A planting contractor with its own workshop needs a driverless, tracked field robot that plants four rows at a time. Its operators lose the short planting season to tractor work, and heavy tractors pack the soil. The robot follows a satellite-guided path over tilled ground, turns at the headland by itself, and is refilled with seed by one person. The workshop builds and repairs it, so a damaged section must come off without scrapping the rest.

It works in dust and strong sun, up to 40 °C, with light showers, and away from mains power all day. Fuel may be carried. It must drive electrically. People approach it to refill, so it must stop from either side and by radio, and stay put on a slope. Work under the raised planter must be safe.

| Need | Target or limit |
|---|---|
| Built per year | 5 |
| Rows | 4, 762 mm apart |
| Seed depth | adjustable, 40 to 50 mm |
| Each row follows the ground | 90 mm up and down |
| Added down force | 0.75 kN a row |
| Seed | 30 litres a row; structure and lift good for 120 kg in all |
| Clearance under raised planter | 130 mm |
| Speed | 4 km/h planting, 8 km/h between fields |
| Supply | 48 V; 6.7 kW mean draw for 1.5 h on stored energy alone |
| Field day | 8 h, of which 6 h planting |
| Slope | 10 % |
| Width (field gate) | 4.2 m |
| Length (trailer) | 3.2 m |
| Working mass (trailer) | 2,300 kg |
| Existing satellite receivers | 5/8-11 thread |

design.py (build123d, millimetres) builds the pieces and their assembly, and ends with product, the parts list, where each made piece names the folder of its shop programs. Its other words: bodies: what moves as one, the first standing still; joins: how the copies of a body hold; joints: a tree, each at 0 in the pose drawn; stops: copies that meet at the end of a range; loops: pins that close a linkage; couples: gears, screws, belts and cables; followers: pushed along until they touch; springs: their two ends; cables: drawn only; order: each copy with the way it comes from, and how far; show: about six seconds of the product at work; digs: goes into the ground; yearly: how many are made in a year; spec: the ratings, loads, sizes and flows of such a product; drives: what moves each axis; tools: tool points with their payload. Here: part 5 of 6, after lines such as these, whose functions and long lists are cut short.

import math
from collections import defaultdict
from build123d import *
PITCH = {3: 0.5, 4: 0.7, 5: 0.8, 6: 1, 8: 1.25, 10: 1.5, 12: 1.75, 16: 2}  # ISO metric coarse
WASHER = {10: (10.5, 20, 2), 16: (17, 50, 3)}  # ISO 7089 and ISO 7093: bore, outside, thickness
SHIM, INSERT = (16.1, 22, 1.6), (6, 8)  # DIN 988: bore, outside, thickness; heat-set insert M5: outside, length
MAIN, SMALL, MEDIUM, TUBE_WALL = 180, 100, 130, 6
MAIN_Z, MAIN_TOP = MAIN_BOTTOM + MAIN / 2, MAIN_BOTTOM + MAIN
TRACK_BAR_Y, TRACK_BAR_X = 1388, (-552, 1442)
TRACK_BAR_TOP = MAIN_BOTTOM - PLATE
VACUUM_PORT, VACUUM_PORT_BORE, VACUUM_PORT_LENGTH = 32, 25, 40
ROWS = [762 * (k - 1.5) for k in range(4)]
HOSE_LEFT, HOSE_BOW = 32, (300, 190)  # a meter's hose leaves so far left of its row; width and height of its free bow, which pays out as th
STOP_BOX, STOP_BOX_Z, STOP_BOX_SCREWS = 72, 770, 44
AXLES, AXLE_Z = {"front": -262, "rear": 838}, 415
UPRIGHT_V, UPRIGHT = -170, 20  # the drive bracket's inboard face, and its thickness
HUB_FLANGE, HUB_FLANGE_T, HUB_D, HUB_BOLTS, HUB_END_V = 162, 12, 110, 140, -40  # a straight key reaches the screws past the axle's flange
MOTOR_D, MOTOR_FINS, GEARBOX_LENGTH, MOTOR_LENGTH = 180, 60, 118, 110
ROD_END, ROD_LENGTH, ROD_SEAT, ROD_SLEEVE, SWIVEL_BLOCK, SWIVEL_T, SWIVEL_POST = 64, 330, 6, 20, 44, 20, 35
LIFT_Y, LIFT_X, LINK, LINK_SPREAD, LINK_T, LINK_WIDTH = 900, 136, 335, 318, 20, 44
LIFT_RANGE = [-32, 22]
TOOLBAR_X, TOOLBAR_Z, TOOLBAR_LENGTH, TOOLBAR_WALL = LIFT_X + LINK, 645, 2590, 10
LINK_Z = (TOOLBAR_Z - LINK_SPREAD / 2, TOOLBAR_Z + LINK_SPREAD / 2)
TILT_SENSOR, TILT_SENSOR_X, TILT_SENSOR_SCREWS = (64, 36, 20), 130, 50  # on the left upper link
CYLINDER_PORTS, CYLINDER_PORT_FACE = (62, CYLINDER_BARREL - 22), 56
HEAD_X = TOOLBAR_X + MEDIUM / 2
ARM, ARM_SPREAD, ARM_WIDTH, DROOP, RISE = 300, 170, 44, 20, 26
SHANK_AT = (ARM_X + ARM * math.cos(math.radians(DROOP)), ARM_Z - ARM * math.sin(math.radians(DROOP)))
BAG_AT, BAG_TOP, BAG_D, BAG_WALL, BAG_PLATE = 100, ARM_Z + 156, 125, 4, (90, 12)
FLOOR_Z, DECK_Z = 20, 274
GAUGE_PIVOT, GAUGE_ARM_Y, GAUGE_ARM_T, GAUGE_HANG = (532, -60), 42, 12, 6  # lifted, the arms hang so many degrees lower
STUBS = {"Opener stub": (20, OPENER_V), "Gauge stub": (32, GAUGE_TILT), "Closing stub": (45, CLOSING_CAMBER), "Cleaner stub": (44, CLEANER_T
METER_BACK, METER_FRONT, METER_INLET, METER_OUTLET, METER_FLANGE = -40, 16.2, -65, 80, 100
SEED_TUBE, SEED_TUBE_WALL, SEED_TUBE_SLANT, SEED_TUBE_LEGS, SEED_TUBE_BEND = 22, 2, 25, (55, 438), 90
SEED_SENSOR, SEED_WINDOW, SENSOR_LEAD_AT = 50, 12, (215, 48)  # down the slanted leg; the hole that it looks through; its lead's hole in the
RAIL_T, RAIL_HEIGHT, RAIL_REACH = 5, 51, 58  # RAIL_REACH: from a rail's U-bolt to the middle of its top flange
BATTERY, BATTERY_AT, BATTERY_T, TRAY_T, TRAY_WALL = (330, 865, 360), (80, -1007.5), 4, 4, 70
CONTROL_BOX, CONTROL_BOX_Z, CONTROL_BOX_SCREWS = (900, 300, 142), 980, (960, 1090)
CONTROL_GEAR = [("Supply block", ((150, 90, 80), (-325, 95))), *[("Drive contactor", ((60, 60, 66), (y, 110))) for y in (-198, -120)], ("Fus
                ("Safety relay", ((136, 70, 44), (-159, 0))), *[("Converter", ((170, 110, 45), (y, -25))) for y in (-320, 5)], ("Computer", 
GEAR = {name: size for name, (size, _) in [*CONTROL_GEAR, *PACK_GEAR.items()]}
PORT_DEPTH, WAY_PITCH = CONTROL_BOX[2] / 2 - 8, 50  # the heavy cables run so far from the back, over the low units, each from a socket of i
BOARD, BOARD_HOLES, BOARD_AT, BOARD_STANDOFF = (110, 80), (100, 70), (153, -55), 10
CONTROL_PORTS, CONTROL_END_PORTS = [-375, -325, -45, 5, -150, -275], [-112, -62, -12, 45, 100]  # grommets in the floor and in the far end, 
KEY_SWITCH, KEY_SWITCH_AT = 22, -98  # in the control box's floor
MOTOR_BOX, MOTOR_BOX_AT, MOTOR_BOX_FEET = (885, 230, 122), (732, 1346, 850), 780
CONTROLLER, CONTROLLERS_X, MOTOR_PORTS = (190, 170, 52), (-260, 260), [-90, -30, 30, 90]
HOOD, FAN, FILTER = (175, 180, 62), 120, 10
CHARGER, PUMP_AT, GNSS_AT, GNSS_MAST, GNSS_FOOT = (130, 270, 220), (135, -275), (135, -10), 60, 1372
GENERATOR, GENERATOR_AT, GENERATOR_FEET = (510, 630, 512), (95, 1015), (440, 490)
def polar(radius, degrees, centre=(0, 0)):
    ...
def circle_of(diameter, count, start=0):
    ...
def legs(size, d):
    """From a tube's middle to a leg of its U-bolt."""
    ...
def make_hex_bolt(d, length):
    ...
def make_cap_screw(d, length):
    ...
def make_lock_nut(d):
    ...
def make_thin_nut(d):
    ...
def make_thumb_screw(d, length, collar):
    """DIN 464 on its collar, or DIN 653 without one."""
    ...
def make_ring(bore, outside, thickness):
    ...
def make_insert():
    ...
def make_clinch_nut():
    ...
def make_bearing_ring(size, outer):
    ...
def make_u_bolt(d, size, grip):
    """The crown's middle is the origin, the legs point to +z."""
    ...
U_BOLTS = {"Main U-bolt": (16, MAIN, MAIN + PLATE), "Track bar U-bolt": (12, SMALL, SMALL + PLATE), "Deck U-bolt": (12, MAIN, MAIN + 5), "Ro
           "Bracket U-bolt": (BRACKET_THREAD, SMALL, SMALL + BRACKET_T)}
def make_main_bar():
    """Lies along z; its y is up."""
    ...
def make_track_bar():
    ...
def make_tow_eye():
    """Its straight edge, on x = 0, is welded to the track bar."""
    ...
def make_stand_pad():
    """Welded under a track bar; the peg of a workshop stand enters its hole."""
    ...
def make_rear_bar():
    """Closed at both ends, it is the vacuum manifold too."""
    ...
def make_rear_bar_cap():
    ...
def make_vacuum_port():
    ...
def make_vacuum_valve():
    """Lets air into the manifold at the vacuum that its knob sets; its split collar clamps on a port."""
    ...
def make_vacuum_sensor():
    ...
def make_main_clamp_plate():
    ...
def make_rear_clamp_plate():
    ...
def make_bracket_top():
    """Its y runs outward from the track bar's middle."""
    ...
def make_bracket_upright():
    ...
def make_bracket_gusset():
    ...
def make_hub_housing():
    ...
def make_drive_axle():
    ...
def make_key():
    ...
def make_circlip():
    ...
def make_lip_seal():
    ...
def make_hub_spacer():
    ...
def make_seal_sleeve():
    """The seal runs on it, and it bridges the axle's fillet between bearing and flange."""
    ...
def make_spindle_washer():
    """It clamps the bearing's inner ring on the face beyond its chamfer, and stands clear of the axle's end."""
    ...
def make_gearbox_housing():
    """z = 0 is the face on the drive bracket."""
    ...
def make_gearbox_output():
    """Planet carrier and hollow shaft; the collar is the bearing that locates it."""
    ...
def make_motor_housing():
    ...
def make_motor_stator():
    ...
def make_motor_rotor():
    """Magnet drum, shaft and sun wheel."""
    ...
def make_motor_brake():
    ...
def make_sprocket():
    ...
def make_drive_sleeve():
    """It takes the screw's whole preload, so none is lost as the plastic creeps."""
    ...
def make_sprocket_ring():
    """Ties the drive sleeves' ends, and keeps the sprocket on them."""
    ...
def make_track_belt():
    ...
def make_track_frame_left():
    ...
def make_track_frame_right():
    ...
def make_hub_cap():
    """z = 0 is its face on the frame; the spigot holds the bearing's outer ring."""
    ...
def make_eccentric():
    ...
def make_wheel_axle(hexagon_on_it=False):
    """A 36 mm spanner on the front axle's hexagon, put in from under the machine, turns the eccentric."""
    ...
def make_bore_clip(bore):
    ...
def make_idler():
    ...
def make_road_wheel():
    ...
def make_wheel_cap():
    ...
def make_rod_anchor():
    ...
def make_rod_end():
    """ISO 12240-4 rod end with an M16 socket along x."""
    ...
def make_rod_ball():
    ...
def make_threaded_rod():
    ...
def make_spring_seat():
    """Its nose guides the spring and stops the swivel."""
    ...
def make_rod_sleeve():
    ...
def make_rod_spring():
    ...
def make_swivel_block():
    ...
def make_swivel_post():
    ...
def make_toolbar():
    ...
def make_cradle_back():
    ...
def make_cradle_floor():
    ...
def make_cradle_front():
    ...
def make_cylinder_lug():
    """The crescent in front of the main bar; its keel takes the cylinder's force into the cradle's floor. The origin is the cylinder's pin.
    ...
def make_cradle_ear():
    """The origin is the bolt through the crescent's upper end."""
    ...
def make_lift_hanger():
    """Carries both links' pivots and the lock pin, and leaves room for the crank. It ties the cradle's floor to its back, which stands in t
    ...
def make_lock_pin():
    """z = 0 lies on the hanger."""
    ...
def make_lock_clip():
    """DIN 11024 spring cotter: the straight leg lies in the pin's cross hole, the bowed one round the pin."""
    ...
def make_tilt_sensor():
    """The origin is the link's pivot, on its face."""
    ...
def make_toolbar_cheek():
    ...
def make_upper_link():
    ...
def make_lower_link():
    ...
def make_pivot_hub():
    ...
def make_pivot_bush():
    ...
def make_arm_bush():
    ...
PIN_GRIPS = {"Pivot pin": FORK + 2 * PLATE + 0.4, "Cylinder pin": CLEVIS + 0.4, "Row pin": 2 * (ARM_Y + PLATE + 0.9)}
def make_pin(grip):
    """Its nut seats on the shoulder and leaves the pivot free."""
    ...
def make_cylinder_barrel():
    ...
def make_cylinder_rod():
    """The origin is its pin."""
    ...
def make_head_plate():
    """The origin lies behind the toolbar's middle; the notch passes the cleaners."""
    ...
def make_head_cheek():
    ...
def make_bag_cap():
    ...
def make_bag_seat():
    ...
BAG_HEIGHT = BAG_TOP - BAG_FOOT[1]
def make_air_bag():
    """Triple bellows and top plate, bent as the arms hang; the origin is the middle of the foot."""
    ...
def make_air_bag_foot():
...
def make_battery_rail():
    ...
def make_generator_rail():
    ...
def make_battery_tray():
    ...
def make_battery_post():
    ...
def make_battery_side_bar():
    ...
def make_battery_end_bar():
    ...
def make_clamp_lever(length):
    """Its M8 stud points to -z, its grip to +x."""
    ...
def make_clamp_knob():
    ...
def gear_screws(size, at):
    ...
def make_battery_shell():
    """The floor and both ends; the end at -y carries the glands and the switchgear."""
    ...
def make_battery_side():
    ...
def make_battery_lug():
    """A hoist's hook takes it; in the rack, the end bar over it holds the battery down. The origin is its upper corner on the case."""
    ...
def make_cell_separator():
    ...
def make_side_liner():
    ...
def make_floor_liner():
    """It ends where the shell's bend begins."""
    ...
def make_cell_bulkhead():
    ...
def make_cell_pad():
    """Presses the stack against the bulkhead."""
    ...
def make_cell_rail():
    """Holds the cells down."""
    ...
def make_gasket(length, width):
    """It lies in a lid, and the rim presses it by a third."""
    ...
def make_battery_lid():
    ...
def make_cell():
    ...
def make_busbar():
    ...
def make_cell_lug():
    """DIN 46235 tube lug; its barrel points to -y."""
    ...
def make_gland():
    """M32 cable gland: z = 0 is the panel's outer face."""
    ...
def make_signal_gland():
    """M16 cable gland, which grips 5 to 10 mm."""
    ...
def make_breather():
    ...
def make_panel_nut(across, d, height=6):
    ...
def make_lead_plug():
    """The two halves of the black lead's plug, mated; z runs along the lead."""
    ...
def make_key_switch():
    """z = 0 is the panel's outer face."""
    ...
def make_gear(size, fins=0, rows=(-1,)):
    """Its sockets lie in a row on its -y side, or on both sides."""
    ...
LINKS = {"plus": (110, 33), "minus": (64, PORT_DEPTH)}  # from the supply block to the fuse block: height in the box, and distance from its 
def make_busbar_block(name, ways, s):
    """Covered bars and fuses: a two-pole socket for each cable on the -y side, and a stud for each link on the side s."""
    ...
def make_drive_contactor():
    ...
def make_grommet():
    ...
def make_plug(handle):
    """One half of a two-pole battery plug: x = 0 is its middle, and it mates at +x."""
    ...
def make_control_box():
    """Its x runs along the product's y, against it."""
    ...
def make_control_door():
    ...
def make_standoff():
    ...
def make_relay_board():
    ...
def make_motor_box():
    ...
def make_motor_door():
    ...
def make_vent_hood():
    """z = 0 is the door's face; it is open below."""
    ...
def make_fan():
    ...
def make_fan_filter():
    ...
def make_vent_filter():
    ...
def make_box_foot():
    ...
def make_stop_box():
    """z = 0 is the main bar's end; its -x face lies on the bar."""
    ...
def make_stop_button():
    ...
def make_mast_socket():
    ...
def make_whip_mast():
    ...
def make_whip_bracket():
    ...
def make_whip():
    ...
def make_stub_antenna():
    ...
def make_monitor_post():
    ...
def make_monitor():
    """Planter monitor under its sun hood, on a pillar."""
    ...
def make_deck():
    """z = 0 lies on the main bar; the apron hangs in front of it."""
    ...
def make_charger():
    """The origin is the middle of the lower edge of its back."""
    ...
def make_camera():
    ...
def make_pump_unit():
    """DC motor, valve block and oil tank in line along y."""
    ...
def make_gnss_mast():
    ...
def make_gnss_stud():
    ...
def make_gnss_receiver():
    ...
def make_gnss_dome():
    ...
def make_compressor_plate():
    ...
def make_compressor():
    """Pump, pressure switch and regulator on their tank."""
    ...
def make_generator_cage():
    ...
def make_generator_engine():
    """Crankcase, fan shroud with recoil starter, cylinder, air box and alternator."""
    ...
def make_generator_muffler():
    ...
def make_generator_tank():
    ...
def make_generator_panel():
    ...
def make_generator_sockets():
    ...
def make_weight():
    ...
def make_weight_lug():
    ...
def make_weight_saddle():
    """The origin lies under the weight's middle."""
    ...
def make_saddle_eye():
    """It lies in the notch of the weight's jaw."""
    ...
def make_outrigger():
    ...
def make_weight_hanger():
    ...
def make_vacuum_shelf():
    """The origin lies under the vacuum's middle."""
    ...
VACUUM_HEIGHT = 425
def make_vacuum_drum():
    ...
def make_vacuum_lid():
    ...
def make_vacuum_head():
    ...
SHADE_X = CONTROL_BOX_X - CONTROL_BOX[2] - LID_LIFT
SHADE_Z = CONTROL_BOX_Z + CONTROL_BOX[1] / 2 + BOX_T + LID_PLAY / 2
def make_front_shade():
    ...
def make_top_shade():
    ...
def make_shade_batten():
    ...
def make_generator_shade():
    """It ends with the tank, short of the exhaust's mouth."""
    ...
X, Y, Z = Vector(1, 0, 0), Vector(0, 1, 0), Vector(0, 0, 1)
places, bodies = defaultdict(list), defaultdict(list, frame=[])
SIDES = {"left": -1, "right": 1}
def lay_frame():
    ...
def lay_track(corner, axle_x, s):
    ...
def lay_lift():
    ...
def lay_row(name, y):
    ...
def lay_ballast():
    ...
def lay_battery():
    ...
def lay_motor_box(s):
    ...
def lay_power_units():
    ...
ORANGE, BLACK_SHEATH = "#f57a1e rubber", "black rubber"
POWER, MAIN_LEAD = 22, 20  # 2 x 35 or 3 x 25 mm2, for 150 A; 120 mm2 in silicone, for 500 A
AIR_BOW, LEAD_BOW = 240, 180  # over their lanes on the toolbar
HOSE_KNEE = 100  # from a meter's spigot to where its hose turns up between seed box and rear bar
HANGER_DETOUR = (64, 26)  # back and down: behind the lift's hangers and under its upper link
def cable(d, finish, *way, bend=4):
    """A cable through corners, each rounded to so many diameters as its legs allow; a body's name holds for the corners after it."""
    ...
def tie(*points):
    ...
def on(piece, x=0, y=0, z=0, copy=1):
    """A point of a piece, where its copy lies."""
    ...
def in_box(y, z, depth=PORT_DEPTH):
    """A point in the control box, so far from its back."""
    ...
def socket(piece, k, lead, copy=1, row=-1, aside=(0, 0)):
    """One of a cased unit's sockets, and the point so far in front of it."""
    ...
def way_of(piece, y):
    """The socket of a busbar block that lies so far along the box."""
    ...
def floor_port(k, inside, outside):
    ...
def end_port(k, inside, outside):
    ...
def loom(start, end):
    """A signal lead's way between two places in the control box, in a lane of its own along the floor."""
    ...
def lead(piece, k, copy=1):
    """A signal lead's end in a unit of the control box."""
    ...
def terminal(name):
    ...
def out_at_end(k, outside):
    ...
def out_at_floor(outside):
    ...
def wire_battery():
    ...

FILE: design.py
def wire_control_box():
    """Both drive contactors lie in the plus link, behind battery and charger."""
    spans = [(at[0] - size[0] / 2 - 2, at[0] + size[0] / 2 + 2) for _, (size, at) in CONTROL_GEAR[:4]]
    for (_, start), (end, _) in zip(spans, spans[1:]):
        cable(MAIN_LEAD, ORANGE, in_box(start, *LINKS["plus"]), in_box(end, *LINKS["plus"]))
    cable(MAIN_LEAD, ORANGE, in_box(spans[0][1], *LINKS["minus"]), in_box(spans[3][0], *LINKS["minus"]))
    for copy, k in ((1, 1), (2, -1)):
        cable(6, BLACK_SHEATH, *socket("Safety relay", k, 8, row=1), *socket("Drive contactor", 0, 8, copy)[::-1])
    cable(7, BLACK_SHEATH, *socket("Converter", 0, 12, 2, row=1))  # from the fuse block, which lies above it
    for a, b in ((lead("Converter", 0), terminal("supply")), (lead("Converter", -1), lead("Computer", 1)), (lead("Converter", -1), lead("Safety relay", 1)), (lead("Computer", 0), lead("Radio", 1)),
                 (lead("Radio", 0), lead("Safety relay", 0)), (terminal("permit"), lead("Safety relay", -1)), (terminal("safe"), lead("Safety relay", -1))):
        cable(5, BLACK_SHEATH, *loom(a, b))
    start, ahead = lead("Computer", 1)
    cable(5, BLACK_SHEATH, start, ahead, on("Relay board", -BOARD[0] / 2 - 25, 18, 6), on("Relay board", 6 - BOARD[0] / 2, 18, 6))


def wire_drives(s):
    """Feed and bus from the control box to each controller, and phases and sensor cable on to its motor."""
    side = int(s > 0)
    lane = lambda x, k: Vector(x, s * (TRACK_BAR_Y - SMALL / 2 + (4, -18, -7)[k]), TRACK_BAR_TOP + (13, 13, 33)[k])
    for end, k in enumerate((-1, 1)):
        unit = 2 * side + 1 + (k * s < 0)
        down = lambda port, dy: [Vector(MOTOR_BOX_AT[0] + k * port, s * (MOTOR_BOX_AT[1] + MOTOR_BOX[2] / 2 - 8 + dy), z) for z in (MOTOR_BOX_AT[2] - 60, TRACK_BAR_TOP + 16)]
        sockets = sorted((socket("Motor controller", j, 60, unit) for j in (-1, 0, 1)), key=lambda pair: pair[0].Z)
        outlet, ahead = (on("Motor housing", MOTOR_D / 2 + out, 0, 24 - GEARBOX_LENGTH - MOTOR_LENGTH, 2 * side + end + 1) for out in (12, 82))
        for d, finish, plug, dy, shift in ((POWER, ORANGE, sockets[0], -5, Vector()), (7, BLACK_SHEATH, sockets[1], 11, Vector(0, s * 6, 14) if k < 0 else X * 15)):
            inner, low = down(MOTOR_PORTS[3], dy)
            if k < 0:
                run = [lane(560, 0) + shift, lane(330, 0) + shift, lane(260, 0) + shift - Y * (s * 30), (190, s * 1300 + shift.Y, 590 + shift.Z), outlet + Vector(110, 0, 150) + shift]
            else:
                run = [Vector(outlet.X, s * 1305, low.Z) + shift, Vector(outlet.X, s * 1285, 620) + shift]
            cable(d, finish, plug[0], (inner.X, inner.Y, plug[0].Z), low, *run, ahead + shift, outlet + shift * 0.6)
        inner, low = down(MOTOR_PORTS[2], 5)
        run = [(low.X - 30, s * 1310, low.Z + 16), lane(560, 1 + end), lane(230, 1 + end)]
        for d, finish, plug, shift in ((POWER, ORANGE, sockets[2], Vector()), (5, BLACK_SHEATH, sockets[1], Vector(0, -s * 13.5, 0))):
            thick = d > 10
            if s < 0:
                home = [(170, -1270 + 25 * end, 620)]
                start = [way_of("Fuse block", CONTROL_PORTS[2 + end]), floor_port(2 + end, 0, 210)[1]] if thick else loom(lead("Computer", -1), out_at_floor(195 - 8 * end))
            else:
                rear, top = (118 + 24 * end, -24 * end) if thick else (160 + 6 * end, 6 * end - 48)
                past_lift = [(rear + k * HANGER_DETOUR[0], LIFT_Y + dy, 712 - k * HANGER_DETOUR[1]) for dy, k in ((200, 0), (80, 1), (-80, 1), (-200, 0))]
                home = [(rear, 1230, 712), *past_lift, (rear, 640, 712), (rear - 10, 480, 885), (top, 330, 882), (top, -330, 882), (top, -478, 902 + 24 * end)]
                if thick:
                    way, outer = way_of("Fuse block", CONTROL_PORTS[3] + WAY_PITCH * (1 + end)), end_port(end, 0, 68)[1]
                    start = [way, Vector(way.X, way.Y, outer.Z), outer]
                else:
                    start = loom(lead("Computer", -1), out_at_end(3, 50))
            cable(d, finish, plug[0], Vector(inner.X, inner.Y, plug[0].Z) + shift, *[Vector(p) + shift for p in [low, *run, *home]], *start[::-1])
    tie(*[(420, s * y, z) for y, z in ((1440, 573), (1440, 677), (1330, 724), (1305, 690), (1336, 573))])
    hub = on("Fan", 0, -FAN / 2, 30, side + 1)
    cable(4, BLACK_SHEATH, hub, hub - Z * 18, hub + Vector(s * 100, 0, -18), *socket("Motor controller", 0, 25, 2 * side + 2)[::-1])
    button = on("Stop box", 0, 0, 8 - STOP_BOX, side + 1)
    if s < 0:
        run, port = [(135, -1560, 770), (135, -1540, 640), (-140, -1530, 640), (-150, -1300, 780)], out_at_floor(50)
    else:
        run, port = [(190, 1560, 770), (190, 1230, 730), (190, 620, 730), (130, 460, 885), (-75, 320, 900), (-75, -400, 900)], out_at_end(3, 60)
    cable(7, BLACK_SHEATH, button, button - Y * (s * 40), *run, *loom(port, lead("Safety relay", -s)))

def wire_top_side():
    pump, charger = on("Pump unit", 0, -205, 75), on("Charger", -CHARGER[0] / 2, -CHARGER[1] / 2, 90)
    way, outer = way_of("Fuse block", CONTROL_PORTS[3] + 3 * WAY_PITCH), end_port(2, 0, 48)[1]
    cable(16, ORANGE, way, (way.X, way.Y, outer.Z), outer, (-60, -512, 965), pump + Vector(-70, -40, 0), pump - Y * 40, pump)
    cable(POWER, ORANGE, way_of("Supply block", CONTROL_PORTS[5]), floor_port(5, 0, 130)[1], (-262, -1100, 700), (-262, -660, 720), charger - Y * 90, charger)
    cable(5, BLACK_SHEATH, *loom(lead("Computer", -1), out_at_end(3, 30)), charger + Vector(-40, -40, 80), charger + Vector(-40, -40, 60), charger + Vector(-40, 0, 60))
    valve = on("Pump unit", 0, 0, 185)
    for name, aside in (("raise", -4), ("lower", 4)):
        cable(5, BLACK_SHEATH, *loom(terminal(name), out_at_end(3, 70)), valve + Vector(aside, 0, 40), valve + X * aside)
    mains = on("Generator sockets", 15, -330, 361)
    cable(12, BLACK_SHEATH, mains, mains - Y * 70, (-40, 560, 1000), (-150, 420, 800), on("Charger", -CHARGER[0] / 2, CHARGER[1] / 2 + 120, 110), on("Charger", -CHARGER[0] / 2, CHARGER[1] / 2, 110))
    mains, vacuum = on("Generator sockets", 145, -330, 361), on("Vacuum head", -146, 0, VACUUM_HEIGHT + 72)
    cable(9, BLACK_SHEATH, mains, mains - Y * 70, (230, 420, 900), (260, 40, 890), (1100, 110, 800), (1200, 110, 676), (1358, 110, 676), (1358, 40, 740), (1358, -1290, 740), (1400, -1380, 800), (1440, -1660, 1020), vacuum - X * 60, vacuum)
    cage, stud = on("Generator cage", 255, -GENERATOR_FEET[1] / 2, 12), Vector(legs(MAIN, 12) + 8, GENERATOR_AT[1] - GENERATOR_FEET[1] / 2 - RAIL_REACH - 4, MAIN_TOP + 12)
    cable(6, "#9fc131 plastic", cage, cage + X * 30, (cage.X + 30, stud.Y, cage.Z), stud + X * 40, stud)  # earth bond
    for y in (150, 300):
        tie(*[(x, y, z) for x, z in ((-92, 683), (-92, 867), (-78, 906), (12, 896), (92, 867), (92, 683))])
    for y in (660, 1130):
        tie(*[(x, y, z) for x, z in ((-92, 683), (-92, 867), (92, 867), (196, 734), (170, 700), (92, 683))])
    for y in (-760, -200):
        tie(*[(x, y, z) for x, z in ((1248, 683), (1248, 787), (1352, 787), (1365, 740), (1352, 683))])
    receiver = on("GNSS receiver", 75, 0, 30)
    cable(7, BLACK_SHEATH, *loom(lead("Computer", 0), out_at_end(3, 90)), (30, -400, 905), (40, -58, 900), (180, -56, 900), (185, -30, 1280), receiver + Vector(70, 0, -70), receiver + X * 70, receiver)
    camera = on("Camera", 22, 0, 18)
    cable(5, BLACK_SHEATH, *loom(lead("Computer", 0), out_at_end(3, 50)), camera + Vector(35, -90, 40), camera + X * 35, camera)
    monitor = on("Monitor", 0, 15, 30)
    cable(7, BLACK_SHEATH, *loom(lead("Computer", 0), out_at_end(4, 48)), (300, -505, 1040), monitor + Y * 80, monitor)
    whip = on("Whip bracket", 18, 0, 2)
    spare = [whip + Vector(x, -34 - 2 * k, z) for k in range(10) for x, z in [polar(55, -20 + 90 * k, (-70, -105))]]  # its spare length hangs in a coil
    cable(6, BLACK_SHEATH, *loom(lead("Radio", -1), out_at_floor(60)), (-135, -1495, 790), (-110, -1505, 878), (250, -1500, 878), (300, -1490, 1150), *spare, whip + Vector(30, -24, -20), whip + X * 30, whip, bend=10)
    motor, sensor = on("Compressor", 0, -70, 196), on("Vacuum sensor", z=58)
    cable(9, BLACK_SHEATH, *loom(lead("Converter", 0, 2), out_at_end(4, 100)), (45, -56, 925), (260, -56, 920), (1200, -130, 900), motor + Vector(-50, -25, 0), motor - Y * 25, motor)
    cable(5, BLACK_SHEATH, *loom(lead("Computer", -1), out_at_end(4, 100)), (45, -66, 915), (260, -66, 915), (1200, -140, 900), sensor + Z * 50, sensor)
    tilt = on("Tilt sensor", TILT_SENSOR_X, 0, TILT_SENSOR[2] + 10)
    cable(5, BLACK_SHEATH, *loom(lead("Computer", -1), out_at_end(4, 70)), (-60, -470, 960), (150, -520, 890), (LIFT_X, -560, 885), (LIFT_X, -640, LINK_Z[1]), (LIFT_X, tilt.Y + 70, LINK_Z[1]), "left upper link", tilt + Y * 40, tilt)

    # oil: the pump's valve block feeds both ends of each cylinder
    for copy, (side, s) in enumerate(SIDES.items(), 1):
        for k, x in enumerate(CYLINDER_PORTS):
            port, block_side = on("Cylinder barrel", x, CYLINDER_PORT_FACE, 0, copy), on("Pump unit", 55, s * 18, 40 + 45 * k)
            cable(13, BLACK_SHEATH, block_side, block_side + X * (70 + 25 * k), (block_side.X + 70 + 25 * k, block_side.Y + s * 60, 560), (port.X, port.Y - s * 200, 500 - 30 * k), f"{side} cylinder", port - Z * (70 + 25 * k), port)

    y = BATTERY_AT[1] + 60
    cable(5, "#e8c21e plastic", (SHADE_X + 110, y, SHADE_Z + 5), (SHADE_X - 5, y, SHADE_Z + 5), (SHADE_X - 77, y, SHADE_Z - 47), (SHADE_X - 77, y - 30, SHADE_Z - 330), (-MAIN / 2, y - 30, 790), bend=2)
    cable(5, "#e8c21e plastic", on("Top shade", 25, 0, 5), on("Top shade", 25, -486, 5), on("Top shade", 25, -486, -60), bend=2)
    roof = lambda y, z: on("Generator cage", 175, y, z)
    cable(14, "#2fd35a plastic", roof(-335, 10), roof(-338, 440), roof(-275, 493), roof(275, 493), roof(335, 420), roof(335, 10))
    cable(14, "#2fd35a plastic", *[on("Generator cage", -150, y, z) for y, z in ((262, 440), (325, 410), (325, 20), (263, 12))])
    cable(14, "#2fd35a plastic", *[on("Vacuum drum", *polar(192, 165 + 30 * k), 300 - 90 * math.sin(math.radians(15 * k))) for k in range(12)], bend=14)


def wire_row(copy, y):
    name = f"row {copy}"
    top, tee = TOOLBAR_Z + MAIN / 2 + 28, TOOLBAR_X - 20
    lane, bow = tee - 8 * min(copy, len(ROWS) + 1 - copy), top + LEAD_BOW + 8 * copy
    hop = lambda x: [(x, math.copysign(LIFT_Y + out, y), z) for out, z in ((-120, top), (-60, 858), (60, 858))] * (abs(y) > LIFT_Y)
    stud, regulator = on("Air bag", 0, 0, BAG_HEIGHT + 26, copy), on("Compressor", -20, -122, 185)
    # air line and meter lead come down on the toolbar in a free bow, which pays out as the planter is lowered
    cable(6, "#2f62b0 plastic", regulator, regulator - X * 60, "toolbar", *[(tee + 8 * copy, -40 + 8 * copy, z) for z in (top + AIR_BOW, top)], *hop(tee + 8 * copy), (tee + 8 * copy, y - math.copysign(60, y), top + 50), (TOOLBAR_X + 20, y, 835), (stud.X, y, 835), stud)
    motor, sensor_input = on("Meter motor", -18, 0, METER_BACK - 62, copy), on("Meter motor", 0, -18, METER_BACK - 62, copy)
    cable(7, BLACK_SHEATH, *loom(lead("Converter", 1 - 2 * (copy % 2), 2), out_at_end(4, 120)), (55, -56, 930 + 8 * copy), (lane - LINK, -56, bow), "toolbar", *[(lane, -20 + 8 * copy, z) for z in (bow, top + 10)], *hop(lane),
          (lane, y + 110 - math.copysign(30, y), 840), (HEAD_X - 20, y + 110, 840), (HEAD_X + 70, y + 110, 840), f"{name} shank", motor + Vector(-90, 4, 70), motor - X * 35, motor)
    if copy == 1:  # the bus joins the meters' leads
        cable(5, BLACK_SHEATH, *loom(lead("Computer", -1), lead("Converter", -1, 2)))
    sensor, hole = on("Seed sensor", SEED_TUBE / 2 + 8, 0, 15, copy), Vector(SHANK_AT[0] + SENSOR_LEAD_AT[0], y + SENSOR_LEAD_AT[1], SHANK_AT[1] + FLOOR_Z)
    cable(4, BLACK_SHEATH, f"{name} shank", sensor, sensor + Vector(-7, 0, 15), hole + Vector(18, -26, -32), hole - Z * 26, hole + Z * 50, hole + Vector(-40, 4, 90), sensor_input + Vector(14, -20, -22), sensor_input - Z * 22, sensor_input)
    spigot, port = on("Meter cover", *polar(*METER_HOSE), HOSE_LEFT, copy), on("Vacuum port", 0, 0, VACUUM_PORT_LENGTH, copy + 1)
    knee, crown = on("Meter cover", *polar(METER_HOSE[0] + HOSE_KNEE, METER_HOSE[1]), HOSE_LEFT, copy), port + Z * HOSE_BOW[1]
    cable(28, "#34363b plastic", f"{name} shank", spigot, knee, "frame", (knee.X, knee.Y, crown.Z), crown, port)


def wire_vacuum():
    inlet, port = on("Vacuum lid", -225, 90, VACUUM_HEIGHT + 29), on("Vacuum port", 0, 0, VACUUM_PORT_LENGTH)
    cable(36, "#4a4640 plastic", inlet, (port.X, inlet.Y, inlet.Z), port + Z * (inlet.Z - port.Z), port, bend=3)


lay_frame()
TRACKS = [lay_track(f"{end} {side}", x, s) for side, s in SIDES.items() for end, x in AXLES.items()]
lay_lift()
lay_power_units()
lay_battery()
for s in SIDES.values():
    lay_motor_box(s)
METERS = [lay_row(f"row {k + 1}", y) for k, y in enumerate(ROWS)]
lay_ballast()
wire_battery()
wire_control_box()
wire_top_side()
wire_vacuum()
for s in SIDES.values():
    wire_drives(s)
for k, y in enumerate(ROWS):
    wire_row(k + 1, y)


def planter(lift, floating, closing, gauge):
    parts = (("float", floating), ("closing arm", closing), ("left gauge arm", gauge), ("right gauge arm", gauge))
    return {"lift": lift, **{f"row {k + 1} {part}": angle for k in range(len(ROWS)) for part, angle in parts}}


def travel(left, right, meter):
    return {**{drive: left if "left" in drive else right for drive, _ in TRACKS}, **{name: meter for name in METERS}}


SHOW = [{"move": planter(LIFT_RANGE[0], DROOP, 6, GAUGE_HANG), "seconds": 1.2}, {"move": travel(-540, -540, 360), "seconds": 2.2, "steady": True},
        {"move": planter(LIFT_RANGE[1], 0, 0, 0), "seconds": 1.2}, {"move": travel(-180, -900, 360), "seconds": 1}, {"move": planter(0, 0, 0, 0), "seconds": 0.6}]
IN_THE_SOIL = ("Opener disc", "Firming point", "Cleaner wheel", "Closing wheel")


def copies(name, piece):
    return [place * piece for place in places[name]]


if __name__ == "__main__":
    assembly = Compound(children=[
        *copies("Main bar", make_main_bar()),  # Main bar
        *copies("Track bar", make_track_bar()),  # Track bar
        *copies("Tow eye", make_tow_eye()),  # Tow eye
        *copies("Stand pad", make_stand_pad()),  # Stand pad
        *copies("Rear bar", make_rear_bar()),  # Rear bar
        *copies("Rear bar cap", make_rear_bar_cap()),  # Rear bar cap
        *copies("Vacuum port", make_vacuum_port()),  # Vacuum port
        *copies("Vacuum valve", make_vacuum_valve()),  # Vacuum valve
        *copies("Vacuum sensor", make_vacuum_sensor()),  # Vacuum sensor
        *copies("Main clamp plate", make_main_clamp_plate()),  # Main clamp plate
        *copies("Rear clamp plate", make_rear_clamp_plate()),  # Rear clamp plate
        *copies("Main U-bolt", make_u_bolt(*U_BOLTS["Main U-bolt"])),  # Main U-bolt
        *copies("Track bar U-bolt", make_u_bolt(*U_BOLTS["Track bar U-bolt"])),  # Track bar U-bolt
        *copies("Deck U-bolt", make_u_bolt(*U_BOLTS["Deck U-bolt"])),  # Deck U-bolt
        *copies("Row U-bolt", make_u_bolt(*U_BOLTS["Row U-bolt"])),  # Row U-bolt
        *copies("Bracket U-bolt", make_u_bolt(*U_BOLTS["Bracket U-bolt"])),  # Bracket U-bolt
        *copies("Bracket top", make_bracket_top()),  # Bracket top
        *copies("Bracket upright", make_bracket_upright()),  # Bracket upright
        *copies("Bracket gusset", make_bracket_gusset()),  # Bracket gusset
        *copies("Hub housing", make_hub_housing()),  # Hub housing
        *copies("Drive axle", make_drive_axle()),  # Drive axle
        *copies("Hub spacer", make_hub_spacer()),  # Hub spacer
        *copies("Seal sleeve", make_seal_sleeve()),  # Seal sleeve
        *copies("Spindle washer", make_spindle_washer()),  # Spindle washer
        *copies("Key", make_key()),  # Key
        *copies("Circlip", make_circlip()),  # Circlip
        *copies("Bore circlip", make_bore_clip(52)),  # Bore circlip
        *copies("Lip seal", make_lip_seal()),  # Lip seal
        *copies("Gearbox housing", make_gearbox_housing()),  # Gearbox housing
        *copies("Gearbox output", make_gearbox_output()),  # Gearbox output
        *copies("Motor housing", make_motor_housing()),  # Motor housing
        *copies("Motor stator", make_motor_stator()),  # Motor stator
        *copies("Motor rotor", make_motor_rotor()),  # Motor rotor
        *copies("Motor brake", make_motor_brake()),  # Motor brake
        *copies("Sprocket", make_sprocket()),  # Sprocket
        *copies("Drive sleeve", make_drive_sleeve()),  # Drive sleeve
        *copies("Sprocket ring", make_sprocket_ring()),  # Sprocket ring
        *copies("Track belt", make_track_belt()),  # Track belt
        *copies("Track frame left", make_track_frame_left()),  # Track frame left
        *copies("Track frame right", make_track_frame_right()),  # Track frame right
        *copies("Hub cap", make_hub_cap()),  # Hub cap
        *copies("Eccentric", make_eccentric()),  # Eccentric
        *copies("Wheel axle", make_wheel_axle()),  # Wheel axle
        *copies("Tension axle", make_wheel_axle(True)),  # Tension axle
        *copies("Idler", make_idler()),  # Idler
        *copies("Road wheel", make_road_wheel()),  # Road wheel
        *copies("Wheel cap", make_wheel_cap()),  # Wheel cap
        *copies("Rod anchor", make_rod_anchor()),  # Rod anchor
        *copies("Rod end", make_rod_end()),  # Rod end
        *copies("Rod ball", make_rod_ball()),  # Rod ball
        *copies("Threaded rod", make_threaded_rod()),  # Threaded rod
        *copies("Spring seat", make_spring_seat()),  # Spring seat
        *copies("Rod sleeve", make_rod_sleeve()),  # Rod sleeve
        *copies("Rod spring", make_rod_spring()),  # Rod spring
        *copies("Swivel block", make_swivel_block()),  # Swivel block
        *copies("Swivel post", make_swivel_post()),  # Swivel post
        *copies("Bearing 3210 inner ring", make_bearing_ring("3210", False)),  # Bearing 3210 inner ring
        *copies("Bearing 3210 outer ring", make_bearing_ring("3210", True)),  # Bearing 3210 outer ring
        *copies("Bearing DU5090 inner ring", make_bearing_ring("DU5090", False)),  # Bearing DU5090 inner ring
        *copies("Bearing DU5090 outer ring", make_bearing_ring("DU5090", True)),  # Bearing DU5090 outer ring
        *copies("Bearing 3205 inner ring", make_bearing_ring("3205", False)),  # Bearing 3205 inner ring
        *copies("Bearing 3205 outer ring", make_bearing_ring("3205", True)),  # Bearing 3205 outer ring
        *copies("Washer M16", make_ring(*WASHER[16])),  # Washer M16
        *copies("Clinch nut M6", make_clinch_nut()),  # Clinch nut M6
        *copies("Washer M10", make_ring(*WASHER[10])),  # Washer M10
        *copies("Toolbar", make_toolbar()),  # Toolbar
        *copies("Cradle back", make_cradle_back()),  # Cradle back
        *copies("Cradle floor", make_cradle_floor()),  # Cradle floor
        *copies("Cradle front", make_cradle_front()),  # Cradle front
        *copies("Cylinder lug", make_cylinder_lug()),  # Cylinder lug
        *copies("Cradle ear", make_cradle_ear()),  # Cradle ear
        *copies("Lift hanger", make_lift_hanger()),  # Lift hanger
        *copies("Lock pin", make_lock_pin()),  # Lock pin
        *copies("Lock clip", make_lock_clip()),  # Lock clip
        *copies("Tilt sensor", make_tilt_sensor()),  # Tilt sensor
        *copies("Toolbar cheek", make_toolbar_cheek()),  # Toolbar cheek
        *copies("Upper link", make_upper_link()),  # Upper link
        *copies("Lower link", make_lower_link()),  # Lower link
        *copies("Pivot hub", make_pivot_hub()),  # Pivot hub
        *copies("Pivot bush", make_pivot_bush()),  # Pivot bush
        *copies("Arm bush", make_arm_bush()),  # Arm bush
        *copies("Pivot pin", make_pin(PIN_GRIPS["Pivot pin"])),  # Pivot pin
        *copies("Cylinder pin", make_pin(PIN_GRIPS["Cylinder pin"])),  # Cylinder pin
        *copies("Row pin", make_pin(PIN_GRIPS["Row pin"])),  # Row pin
        *copies("Cylinder barrel", make_cylinder_barrel()),  # Cylinder barrel
        *copies("Cylinder rod", make_cylinder_rod()),  # Cylinder rod
        *copies("Head plate", make_head_plate()),  # Head plate
        *copies("Head cheek", make_head_cheek()),  # Head cheek
        *copies("Bag cap", make_bag_cap()),  # Bag cap
        *copies("Bag seat", make_bag_seat()),  # Bag seat
        *copies("Air bag", make_air_bag()),  # Air bag
        *copies("Air bag foot", make_air_bag_foot()),  # Air bag foot
        *copies("Parallel arm", make_parallel_arm()),  # Parallel arm
        *copies("Arm tie", make_arm_tie()),  # Arm tie
        *copies("Shank side", make_shank_side()),  # Shank side
        *copies("Shank front", make_shank_front()),  # Shank front
        *copies("Shank floor", make_shank_floor()),  # Shank floor
        *copies("Shank deck", make_shank_deck()),  # Shank deck
        *copies("Opener blade", make_opener_blade()),  # Opener blade
        *copies("Firming point", make_firming_point()),  # Firming point
        *copies("Cleaner arm", make_cleaner_arm()),  # Cleaner arm
        *copies("Cleaner ear", make_cleaner_ear()),  # Cleaner ear
        *copies("Tail plate", make_tail_plate()),  # Tail plate
        *copies("Tail stop", make_tail_stop()),  # Tail stop
        *copies("Gauge arm", make_gauge_arm()),  # Gauge arm
        *copies("Gauge hub", make_gauge_hub()),  # Gauge hub
        *copies("Gauge bush", make_gauge_bush()),  # Gauge bush
        *copies("Depth rocker", make_depth_rocker()),  # Depth rocker
        *copies("Shim", make_ring(*SHIM)),  # Shim
        *copies("Opener stub", make_stub(*STUBS["Opener stub"])),  # Opener stub
        *copies("Gauge stub", make_stub(*STUBS["Gauge stub"])),  # Gauge stub
        *copies("Closing stub", make_stub(*STUBS["Closing stub"])),  # Closing stub
        *copies("Cleaner stub", make_stub(*STUBS["Cleaner stub"])),  # Cleaner stub
        *copies("Spring spigot", make_spring_spigot()),  # Spring spigot
        *copies("Closing spring", make_closing_spring()),  # Closing spring
        *copies("Closing arm", make_closing_arm()),  # Closing arm
        *copies("Seed tube", make_seed_tube()),  # Seed tube
        *copies("Seed sensor", make_seed_sensor()),  # Seed sensor
        *copies("Opener disc", make_opener_disc()),  # Opener disc
        *copies("Opener disc race", make_planter_race()),  # Opener disc race
        *copies("Gauge wheel", make_gauge_wheel()),  # Gauge wheel
        *copies("Gauge wheel race", make_planter_race()),  # Gauge wheel race
        *copies("Closing wheel", make_closing_wheel()),  # Closing wheel
        *copies("Closing wheel race", make_planter_race()),  # Closing wheel race
        *copies("Cleaner wheel", make_cleaner_wheel()),  # Cleaner wheel
        *copies("Cleaner hub", make_cleaner_hub()),  # Cleaner hub
        *copies("Cleaner circlip", make_bore_clip(40)),  # Cleaner circlip
        *copies("Bearing 5203 inner ring", make_bearing_ring("5203", False)),  # Bearing 5203 inner ring
        *copies("Bearing 5203 outer ring", make_bearing_ring("5203", True)),  # Bearing 5203 outer ring
        *copies("Meter housing", make_meter_housing()),  # Meter housing
        *copies("Meter cover", make_meter_cover()),  # Meter cover
        *copies("Vacuum seal", make_vacuum_seal()),  # Vacuum seal
        *copies("Seed disc", make_seed_disc()),  # Seed disc
        *copies("Seed gate", make_seed_gate()),  # Seed gate
        *copies("Gate felt", make_gate_felt()),  # Gate felt
        *copies("Drain plug", make_drain_plug()),  # Drain plug
        *copies("Insert M5", make_insert()),  # Insert M5
        *copies("Thumb screw M4x16", make_thumb_screw(4, 16, 0)),  # Thumb screw M4x16
        *copies("Thumb screw M5x10", make_thumb_screw(5, 10, 7.5)),  # Thumb screw M5x10
        *copies("Meter motor", make_meter_motor()),  # Meter motor
        *copies("Meter shaft", make_meter_shaft()),  # Meter shaft
        *copies("Hopper end", make_hopper_end()),  # Hopper end
        *copies("Hopper side", make_hopper_side()),  # Hopper side
        *copies("Hopper floor", make_hopper_floor()),  # Hopper floor
        *copies("Hopper lid", make_hopper_lid()),  # Hopper lid
        *copies("Lid trim", make_lid_trim()),  # Lid trim
        *copies("Tapping screw 4.8x25", make_tapping_screw(4.8, 25)),  # Tapping screw 4.8x25
        *copies("Battery rail", make_battery_rail()),  # Battery rail
        *copies("Battery tray", make_battery_tray()),  # Battery tray
        *copies("Battery post", make_battery_post()),  # Battery post
        *copies("Battery side bar", make_battery_side_bar()),  # Battery side bar
        *copies("Mast socket", make_mast_socket()),  # Mast socket
        *copies("Monitor post", make_monitor_post()),  # Monitor post
        *copies("Battery end bar", make_battery_end_bar()),  # Battery end bar
        *copies("Bar lever", make_clamp_lever(45)),  # Bar lever
        *copies("Mast lever", make_clamp_lever(20)),  # Mast lever
        *copies("Clamp knob", make_clamp_knob()),  # Clamp knob
        *copies("Battery shell", make_battery_shell()),  # Battery shell
        *copies("Battery side", make_battery_side()),  # Battery side
        *copies("Battery lug", make_battery_lug()),  # Battery lug
        *copies("Battery lid", make_battery_lid()),  # Battery lid
        *copies("Cell bulkhead", make_cell_bulkhead()),  # Cell bulkhead
        *copies("Cell separator", make_cell_separator()),  # Cell separator
        *copies("Side liner", make_side_liner()),  # Side liner
        *copies("Floor liner", make_floor_liner()),  # Floor liner
        *copies("Cell pad", make_cell_pad()),  # Cell pad
        *copies("Cell rail", make_cell_rail()),  # Cell rail
        *copies("Battery gasket", make_gasket(BATTERY[1], BATTERY[0])),  # Battery gasket
        *copies("Control gasket", make_gasket(*CONTROL_BOX[:2])),  # Control gasket
        *copies("Motor gasket", make_gasket(*MOTOR_BOX[:2])),  # Motor gasket
        *copies("Key switch", make_key_switch()),  # Key switch
        *copies("Key switch nut", make_panel_nut(27, KEY_SWITCH)),  # Key switch nut
        *copies("Cell", make_cell()),  # Cell
        *copies("Busbar", make_busbar()),  # Busbar
        *copies("Cell lug", make_cell_lug()),  # Cell lug
        *copies("Gland", make_gland()),  # Gland
        *copies("Gland nut", make_panel_nut(38, 32)),  # Gland nut
        *copies("Signal gland", make_signal_gland()),  # Signal gland
        *copies("Signal gland nut", make_panel_nut(20, 16, 4)),  # Signal gland nut
        *copies("Breather", make_breather()),  # Breather
        *copies("Lead plug", make_lead_plug()),  # Lead plug
        *copies("Contactor", make_gear(GEAR["Contactor"])),  # Contactor
        *copies("Main fuse", make_gear(GEAR["Main fuse"])),  # Main fuse
        *copies("Battery manager", make_gear(GEAR["Battery manager"], 10)),  # Battery manager
        *copies("Control box", make_control_box()),  # Control box
        *copies("Control door", make_control_door()),  # Control door
        *copies("Grommet", make_grommet()),  # Grommet
        *copies("Supply block", make_busbar_block("Supply block", 3, -1)),  # Supply block
        *copies("Drive contactor", make_drive_contactor()),  # Drive contactor
        *copies("Safety relay", make_gear(GEAR["Safety relay"], rows=(-1, 1))),  # Safety relay
        *copies("Fuse block", make_busbar_block("Fuse block", 5, 1)),  # Fuse block
        *copies("Converter", make_gear(GEAR["Converter"], 10, (-1, 1))),  # Converter
        *copies("Computer", make_gear(GEAR["Computer"], 10)),  # Computer
        *copies("Radio", make_gear(GEAR["Radio"])),  # Radio
        *copies("Relay board", make_relay_board()),  # Relay board
        *copies("Standoff", make_standoff()),  # Standoff
        *copies("Plug", make_plug(False)),  # Plug
        *copies("Battery plug", make_plug(True)),  # Battery plug
        *copies("Motor box", make_motor_box()),  # Motor box
        *copies("Motor door", make_motor_door()),  # Motor door
        *copies("Vent hood", make_vent_hood()),  # Vent hood
        *copies("Fan", make_fan()),  # Fan
        *copies("Fan filter", make_fan_filter()),  # Fan filter
        *copies("Vent filter", make_vent_filter()),  # Vent filter
        *copies("Motor controller", make_gear(CONTROLLER, 12)),  # Motor controller
        *copies("Box foot", make_box_foot()),  # Box foot
        *copies("Stop box", make_stop_box()),  # Stop box
        *copies("Stop button", make_stop_button()),  # Stop button
        *copies("Whip mast", make_whip_mast()),  # Whip mast
        *copies("Whip bracket", make_whip_bracket()),  # Whip bracket
        *copies("Whip", make_whip()),  # Whip
        *copies("Stub antenna", make_stub_antenna()),  # Stub antenna
        *copies("Monitor", make_monitor()),  # Monitor
        *copies("Deck", make_deck()),  # Deck
        *copies("Charger", make_charger()),  # Charger
        *copies("Camera", make_camera()),  # Camera
        *copies("Pump unit", make_pump_unit()),  # Pump unit
        *copies("GNSS mast", make_gnss_mast()),  # GNSS mast
        *copies("GNSS stud", make_gnss_stud()),  # GNSS stud
        *copies("GNSS receiver", make_gnss_receiver()),  # GNSS receiver
        *copies("GNSS dome", make_gnss_dome()),  # GNSS dome
        *copies("Compressor plate", make_compressor_plate()),  # Compressor plate
        *copies("Compressor", make_compressor()),  # Compressor
        *copies("Generator rail", make_generator_rail()),  # Generator rail
        *copies("Generator cage", make_generator_cage()),  # Generator cage
        *copies("Generator engine", make_generator_engine()),  # Generator engine
        *copies("Generator muffler", make_generator_muffler()),  # Generator muffler

        *copies("Generator tank", make_generator_tank()),  # Generator tank
        *copies("Generator panel", make_generator_panel()),  # Generator panel
        *copies("Generator sockets", make_generator_sockets()),  # Generator sockets
        *copies("Weight", make_weight()),  # Weight
        *copies("Weight lug", make_weight_lug()),  # Weight lug
        *copies("Weight saddle", make_weight_saddle()),  # Weight saddle
        *copies("Saddle eye", make_saddle_eye()),  # Saddle eye
        *copies("Outrigger", make_outrigger()),  # Outrigger
        *copies("Weight hanger", make_weight_hanger()),  # Weight hanger
        *copies("Vacuum shelf", make_vacuum_shelf()),  # Vacuum shelf
        *copies("Vacuum drum", make_vacuum_drum()),  # Vacuum drum
        *copies("Vacuum lid", make_vacuum_lid()),  # Vacuum lid
        *copies("Vacuum head", make_vacuum_head()),  # Vacuum head
        *copies("Front shade", make_front_shade()),  # Front shade
        *copies("Top shade", make_top_shade()),  # Top shade
        *copies("Generator shade", make_generator_shade()),  # Generator shade
        *copies("Shade batten", make_shade_batten()),  # Shade batten
        *copies("Tapping screw 4.2x13", make_tapping_screw(4.2, 13)),  # Tapping screw 4.2x13
        *copies("Cap screw M3x8", make_cap_screw(3, 8)),  # Cap screw M3x8
        *copies("Cap screw M4x10", make_cap_screw(4, 10)),  # Cap screw M4x10
        *copies("Cap screw M4x12", make_cap_screw(4, 12)),  # Cap screw M4x12
        *copies("Cap screw M5x12", make_cap_screw(5, 12)),  # Cap screw M5x12
        *copies("Cap screw M5x16", make_cap_screw(5, 16)),  # Cap screw M5x16
        *copies("Cap screw M5x20", make_cap_screw(5, 20)),  # Cap screw M5x20
        *copies("Cap screw M6x50", make_cap_screw(6, 50)),  # Cap screw M6x50
        *copies("Cap screw M10x45", make_cap_screw(10, 45)),  # Cap screw M10x45
        *copies("Cap screw M10x50", make_cap_screw(10, 50)),  # Cap screw M10x50
        *copies("Hex bolt M6x10", make_hex_bolt(6, 10)),  # Hex bolt M6x10
        *copies("Hex bolt M6x16", make_hex_bolt(6, 16)),  # Hex bolt M6x16
        *copies("Hex bolt M8x16", make_hex_bolt(8, 16)),  # Hex bolt M8x16
        *copies("Hex bolt M8x20", make_hex_bolt(8, 20)),  # Hex bolt M8x20
        *copies("Hex bolt M8x40", make_hex_bolt(8, 40)),  # Hex bolt M8x40
        *copies("Hex bolt M10x16", make_hex_bolt(10, 16)),  # Hex bolt M10x16
        *copies("Hex bolt M10x25", make_hex_bolt(10, 25)),  # Hex bolt M10x25
        *copies("Hex bolt M12x25", make_hex_bolt(12, 25)),  # Hex bolt M12x25
        *copies("Hex bolt M12x60", make_hex_bolt(12, 60)),  # Hex bolt M12x60
        *copies("Hex bolt M12x70", make_hex_bolt(12, 70)),  # Hex bolt M12x70
        *copies("Hex bolt M16x40", make_hex_bolt(16, 40)),  # Hex bolt M16x40
        *copies("Hex bolt M16x50", make_hex_bolt(16, 50)),  # Hex bolt M16x50
        *copies("Hex bolt M16x60", make_hex_bolt(16, 60)),  # Hex bolt M16x60
        *copies("Hex bolt M16x65", make_hex_bolt(16, 65)),  # Hex bolt M16x65
        *copies("Hex bolt M16x80", make_hex_bolt(16, 80)),  # Hex bolt M16x80
        *copies("Lock nut M6", make_lock_nut(6)),  # Lock nut M6
        *copies("Lock nut M8", make_lock_nut(8)),  # Lock nut M8
        *copies("Lock nut M12", make_lock_nut(12)),  # Lock nut M12
        *copies("Lock nut M16", make_lock_nut(16)),  # Lock nut M16
        *copies("Thin nut M12", make_thin_nut(12)),  # Thin nut M12
        *copies("Thin nut M16", make_thin_nut(16)),  # Thin nut M16
    ])


def thread(d, start, end, male=False):
    return {"male": male, "d": d, "pitch": PITCH[d], "from": start, "to": end}


def gear_threads(size):
    return [thread(5, (*p, 0), (*p, 12)) for p in gear_screws(size, (0, 0))]


def made(folder, material, finish, **more):
    return {"folder": folder, "material": material, "finish": finish, **more}


def bought(name, finish, grams, **more):
    return {"bought": name, "finish": finish, "grams": grams, **more}


STEEL, TURNING_STEEL, ALLOY, SHEET_ALLOY, ACETAL = "mild steel S235", "free-cutting steel 11SMnPb30", "aluminium 6061-T6", "aluminium 5052-H32", "acetal (POM)"
S355 = "structural steel S355"
TEMPERED = "alloy steel 42CrMo4"
CAST_ALLOY = "aluminium A356"  # the foundry treats it to T6 before it is milled
BRONZE = "phosphor bronze"  # the self-lubricating kind with graphite plugs
GREY, BLACK, WHITE, LIGHT_GREY, ZINC, BLACK_PLASTIC = "#6f747c paint", "#1c1d20 paint", "#eef0f4 paint", "#cfd3dc paint", "zinc steel", "#222327 plastic"
BLACK_ANODISED = "#222327 anodised aluminium"
GEARMOTOR = "planetary gearbox 20:1 with brushless motor 48 V 5 kW, Hall encoder, thermistor and holding brake"
CYLINDER = "double-acting hydraulic cylinder 50/25 x 80, 210 bar, with pilot-operated check valves on its ports"
OPENER_UNIT, GAUGE_UNIT, CLOSING_UNIT = (f"{unit} with sealed ball bearing" for unit in ("opener disc 380 x 3.5, hardened,", "gauge wheel 406 x 114", "closing wheel 300 x 26"))
AIR_SPRING = "triple-convoluted air spring 125 mm, 8 bar, 100 mm stroke, 25 degrees of tilt, with an M12 air stud above and an M10 blind nut below"
METER_DRIVE = "brushless gear motor 12 V 30 W 60 rpm with encoder, CAN driver and seed sensor input"
STOP_STATION, GNSS = "emergency stop button in its box, two normally closed contacts", "RTK satellite receiver 12 V with dome antenna"
GENERATOR_SET, VACUUM = "portable petrol generator 240 V 7.5 kW with breakers and RCD", "wet and dry vacuum cleaner 1.2 kW, 45 litres"
BATTERY_COUPLING = "two-pole battery plug and socket 500 A, with handle"
FOAM_STRIP = "self-adhesive foam strip 12 x 3, joined to a ring"

product = {
    "name": "Tracked electric toolbar carrier with a four-row planter",
    "yearly": 5,
    "pieces": {
        "Main bar": made("main_bar", STEEL, GREY),
        "Track bar": made("track_bar", STEEL, GREY),
        "Tow eye": made("tow_eye", S355, GREY),
        "Stand pad": made("stand_pad", STEEL, GREY),
        "Rear bar": made("rear_bar", STEEL, GREY),
        "Rear bar cap": made("rear_bar_cap", STEEL, GREY),
        "Vacuum port": made("vacuum_port", STEEL, GREY),
        "Vacuum valve": bought("vacuum relief valve 2 to 8 kPa with inlet screen and clamp collar 32", BLACK_PLASTIC, 220),
        "Vacuum sensor": bought("vacuum sensor 0 to 10 kPa, 12 V, with sealed M12 stud", "stainless steel", 70, threads=[thread(12, (0, 0, 0), (0, 0, -10), True)]),
        "Main clamp plate": made("main_clamp_plate", STEEL, GREY),
        "Rear clamp plate": made("rear_clamp_plate", STEEL, GREY),
        "Main U-bolt": made("main_u_bolt", S355, ZINC),
        "Track bar U-bolt": made("track_bar_u_bolt", "steel C45", ZINC),
        "Deck U-bolt": made("deck_u_bolt", "steel C45", ZINC),
        "Row U-bolt": made("row_u_bolt", S355, ZINC),
        "Bracket U-bolt": made("bracket_u_bolt", "bolt steel 23MnB4", ZINC),
        "Bracket top": made("bracket_top", S355, GREY),
        "Bracket upright": made("bracket_upright", S355, GREY),
        "Bracket gusset": made("bracket_gusset", S355, GREY),
        "Hub housing": made("hub_housing", ALLOY, "aluminium"),
        "Drive axle": made("drive_axle", TEMPERED, ZINC),
        "Hub spacer": made("hub_spacer", TURNING_STEEL, ZINC),
        "Seal sleeve": made("seal_sleeve", "stainless steel 303", "stainless steel"),
        "Spindle washer": made("spindle_washer", TEMPERED, ZINC),
        "Key": bought("parallel key DIN 6885 A 10x8x63", "steel", 38),
        "Circlip": bought("circlip DIN 471 50x2", "blackened steel", 10, material="spring steel", flexible=True),
        "Bore circlip": bought("circlip DIN 472 52x2", "blackened steel", 8, material="spring steel", flexible=True),
        "Lip seal": bought("lip seal DIN 3760 65x80x8", "black rubber", 22, material="rubber NBR"),
        "Gearbox housing": bought(GEARMOTOR, "steel", 3000, threads=[thread(10, (*p, 0), (*p, -14)) for p in circle_of(HUB_BOLTS, 4, 45)]),
        "Gearbox output": bought(GEARMOTOR, "steel", 1600),
        "Motor housing": bought(GEARMOTOR, BLACK, 6800),
        "Motor stator": bought(GEARMOTOR, "copper", 4900),
        "Motor rotor": bought(GEARMOTOR, "steel", 2700),
        "Motor brake": bought(GEARMOTOR, "blackened steel", 1500),
        "Sprocket": made("sprocket", ACETAL, BLACK_PLASTIC),
        "Drive sleeve": made("drive_sleeve", TURNING_STEEL, ZINC),
        "Sprocket ring": made("sprocket_ring", STEEL, ZINC),
        "Track belt": bought("rubber track belt 280 wide, 39 pitches, with drive lugs", "#4a4b4d rubber", 17000, material="rubber NR"),
        "Track frame left": made("track_frame_left", CAST_ALLOY, "aluminium"),
        "Track frame right": made("track_frame_right", CAST_ALLOY, "aluminium"),
        "Hub cap": made("hub_cap", ALLOY, "aluminium"),
        "Eccentric": made("eccentric", ALLOY, "aluminium"),
        "Wheel axle": made("wheel_axle", "steel C45", ZINC),
        "Tension axle": made("tension_axle", "steel C45", ZINC),
        "Idler": made("idler", ALLOY, BLACK_ANODISED),
        "Road wheel": made("road_wheel", ALLOY, BLACK_ANODISED),
        "Wheel cap": made("wheel_cap", ALLOY, "aluminium"),
        "Rod anchor": made("rod_anchor", TEMPERED, ZINC, threads=[thread(16, (0, 0, UPRIGHT_V - 24), (0, 0, UPRIGHT_V + 4), True)]),
        "Rod end": bought("rod end SI16 with ball, M16", ZINC, 190, threads=[thread(16, (ROD_END, 0, 0), (ROD_END - 28, 0, 0))]),
        "Rod ball": bought("rod end SI16 with ball, M16", "steel", 40),
        "Threaded rod": {"bought": f"ROD M16x{ROD_LENGTH}"},
        "Spring seat": made("spring_seat", ALLOY, "aluminium"),
        "Rod sleeve": made("rod_sleeve", "stainless steel 303", "stainless steel"),
        "Rod spring": made("rod_spring", "spring steel", BLACK),
        "Swivel block": made("swivel_block", S355, ZINC),
        "Swivel post": made("swivel_post", S355, ZINC),
        "Bearing 3210 inner ring": bought("double-row angular contact ball bearing 3210-2RS", "steel", 240),
        "Bearing 3210 outer ring": bought("double-row angular contact ball bearing 3210-2RS", "steel", 440),
        "Bearing DU5090 inner ring": bought("sealed and preset double-row wheel bearing 50x90x40", "steel", 380),
        "Bearing DU5090 outer ring": bought("sealed and preset double-row wheel bearing 50x90x40", "steel", 620),
        "Bearing 3205 inner ring": bought("double-row angular contact ball bearing 3205-2RS C3", "steel", 60),
        "Bearing 3205 outer ring": bought("double-row angular contact ball bearing 3205-2RS C3", "steel", 120),
        "Washer M16": bought("large washer ISO 7093 M16", ZINC, 41, material=STEEL),
        "Clinch nut M6": {"bought": "CLINCH M6"},
        "Washer M10": {"bought": "ISO7089 M10"},
        "Toolbar": made("toolbar", STEEL, GREY),
        "Cradle back": made("cradle_back", S355, GREY),
        "Cradle floor": made("cradle_floor", S355, GREY),
        "Cradle front": made("cradle_front", STEEL, GREY),
        "Cylinder lug": made("cylinder_lug", S355, GREY),
        "Cradle ear": made("cradle_ear", STEEL, GREY),
        "Lift hanger": made("lift_hanger", S355, GREY),
        "Lock pin": bought("hitch pin 20 x 96 with knob and cross hole, hardened, 190 kN in double shear", ZINC, 340),
        "Lock clip": bought("spring cotter clip DIN 11024, 4 mm", ZINC, 18, material="spring steel", flexible=True),
        "Tilt sensor": bought("dynamic inclination sensor 12 V with CAN, IP67", BLACK_PLASTIC, 90),
        "Toolbar cheek": made("toolbar_cheek", STEEL, GREY),
        "Upper link": made("upper_link", STEEL, GREY),
        "Lower link": made("lower_link", S355, GREY),
        "Pivot hub": made("pivot_hub", STEEL, GREY),
        "Pivot bush": made("pivot_bush", BRONZE, "bronze"),
        "Arm bush": made("arm_bush", BRONZE, "bronze"),
        "Pivot pin": made("pivot_pin", TEMPERED, ZINC),
        "Cylinder pin": made("cylinder_pin", TEMPERED, ZINC),
        "Row pin": made("row_pin", "steel C45", ZINC),
        "Cylinder barrel": bought(CYLINDER, BLACK, 2600),
        "Cylinder rod": bought(CYLINDER, "chrome", 1450),
        "Head plate": made("head_plate", STEEL, BLACK),
        "Head cheek": made("head_cheek", STEEL, BLACK),
        "Bag cap": made("bag_cap", STEEL, BLACK),
        "Bag seat": made("bag_seat", STEEL, BLACK),
        "Air bag": bought(AIR_SPRING, "black rubber", 700, material="rubber CR", threads=[thread(12, (0, 0, BAG_HEIGHT + 26), (0, 0, BAG_HEIGHT + 2), True)]),
        "Air bag foot": bought(AIR_SPRING, "aluminium", 200, threads=[thread(10, (0, 0, 0), (0, 0, BAG_PLATE[1] - 1))]),
        "Parallel arm": made("parallel_arm", S355, BLACK),
        "Arm tie": made("arm_tie", STEEL, BLACK),
        "Shank side": made("shank_side", STEEL, BLACK),
        "Shank front": made("shank_front", S355, BLACK),
        "Shank floor": made("shank_floor", STEEL, BLACK),
        "Shank deck": made("shank_deck", STEEL, BLACK),
        "Opener blade": made("opener_blade", STEEL, BLACK),
        "Firming point": made("firming_point", "steel C45", BLACK),
        "Cleaner arm": made("cleaner_arm", S355, BLACK),
        "Cleaner ear": made("cleaner_ear", S355, BLACK),
        "Tail plate": made("tail_plate", STEEL, BLACK),
        "Tail stop": made("tail_stop", STEEL, BLACK),
        "Gauge arm": made("gauge_arm", S355, BLACK),
        "Gauge hub": made("gauge_hub", STEEL, BLACK),
        "Gauge bush": made("gauge_bush", BRONZE, "bronze"),
        "Depth rocker": made("depth_rocker", S355, ZINC),
        "Shim": bought("shim ring DIN 988 16x22x1.6", "steel", 2, material="spring steel"),
        "Opener stub": made("opener_stub", STEEL, BLACK),
        "Gauge stub": made("gauge_stub", STEEL, BLACK),
        "Closing stub": made("closing_stub", STEEL, BLACK),
        "Cleaner stub": made("cleaner_stub", STEEL, BLACK),
        "Spring spigot": made("spring_spigot", TURNING_STEEL, ZINC),
        "Closing spring": made("closing_spring", "spring steel", BLACK),
        "Closing arm": made("closing_arm", STEEL, BLACK),
        "Seed tube": made("seed_tube", STEEL, BLACK),
        "Seed sensor": bought("optical seed sensor 12 V, clip-on, for a 22 mm tube", BLACK_PLASTIC, 30),
        "Opener disc": bought(OPENER_UNIT, "steel", 3400),
        "Opener disc race": bought(OPENER_UNIT, "steel", 40),
        "Gauge wheel": bought(GAUGE_UNIT, "#2b2c2f rubber", 6200),
        "Gauge wheel race": bought(GAUGE_UNIT, "steel", 40),
        "Closing wheel": bought(CLOSING_UNIT, "#2b2c2f rubber", 1600),
        "Closing wheel race": bought(CLOSING_UNIT, "steel", 40),
        "Cleaner wheel": made("cleaner_wheel", S355, "#3a3d44 paint"),
        "Cleaner hub": made("cleaner_hub", STEEL, "#3a3d44 paint"),
        "Cleaner circlip": bought("circlip DIN 472 40x1.75", "blackened steel", 5, material="spring steel", flexible=True),
        "Bearing 5203 inner ring": bought("double-row planter ball bearing 5203KYY2 16.3x40x44", "steel", 80),
        "Bearing 5203 outer ring": bought("double-row planter ball bearing 5203KYY2 16.3x40x44", "steel", 190),
        "Meter housing": made("meter_housing", "PA12", BLACK_PLASTIC),
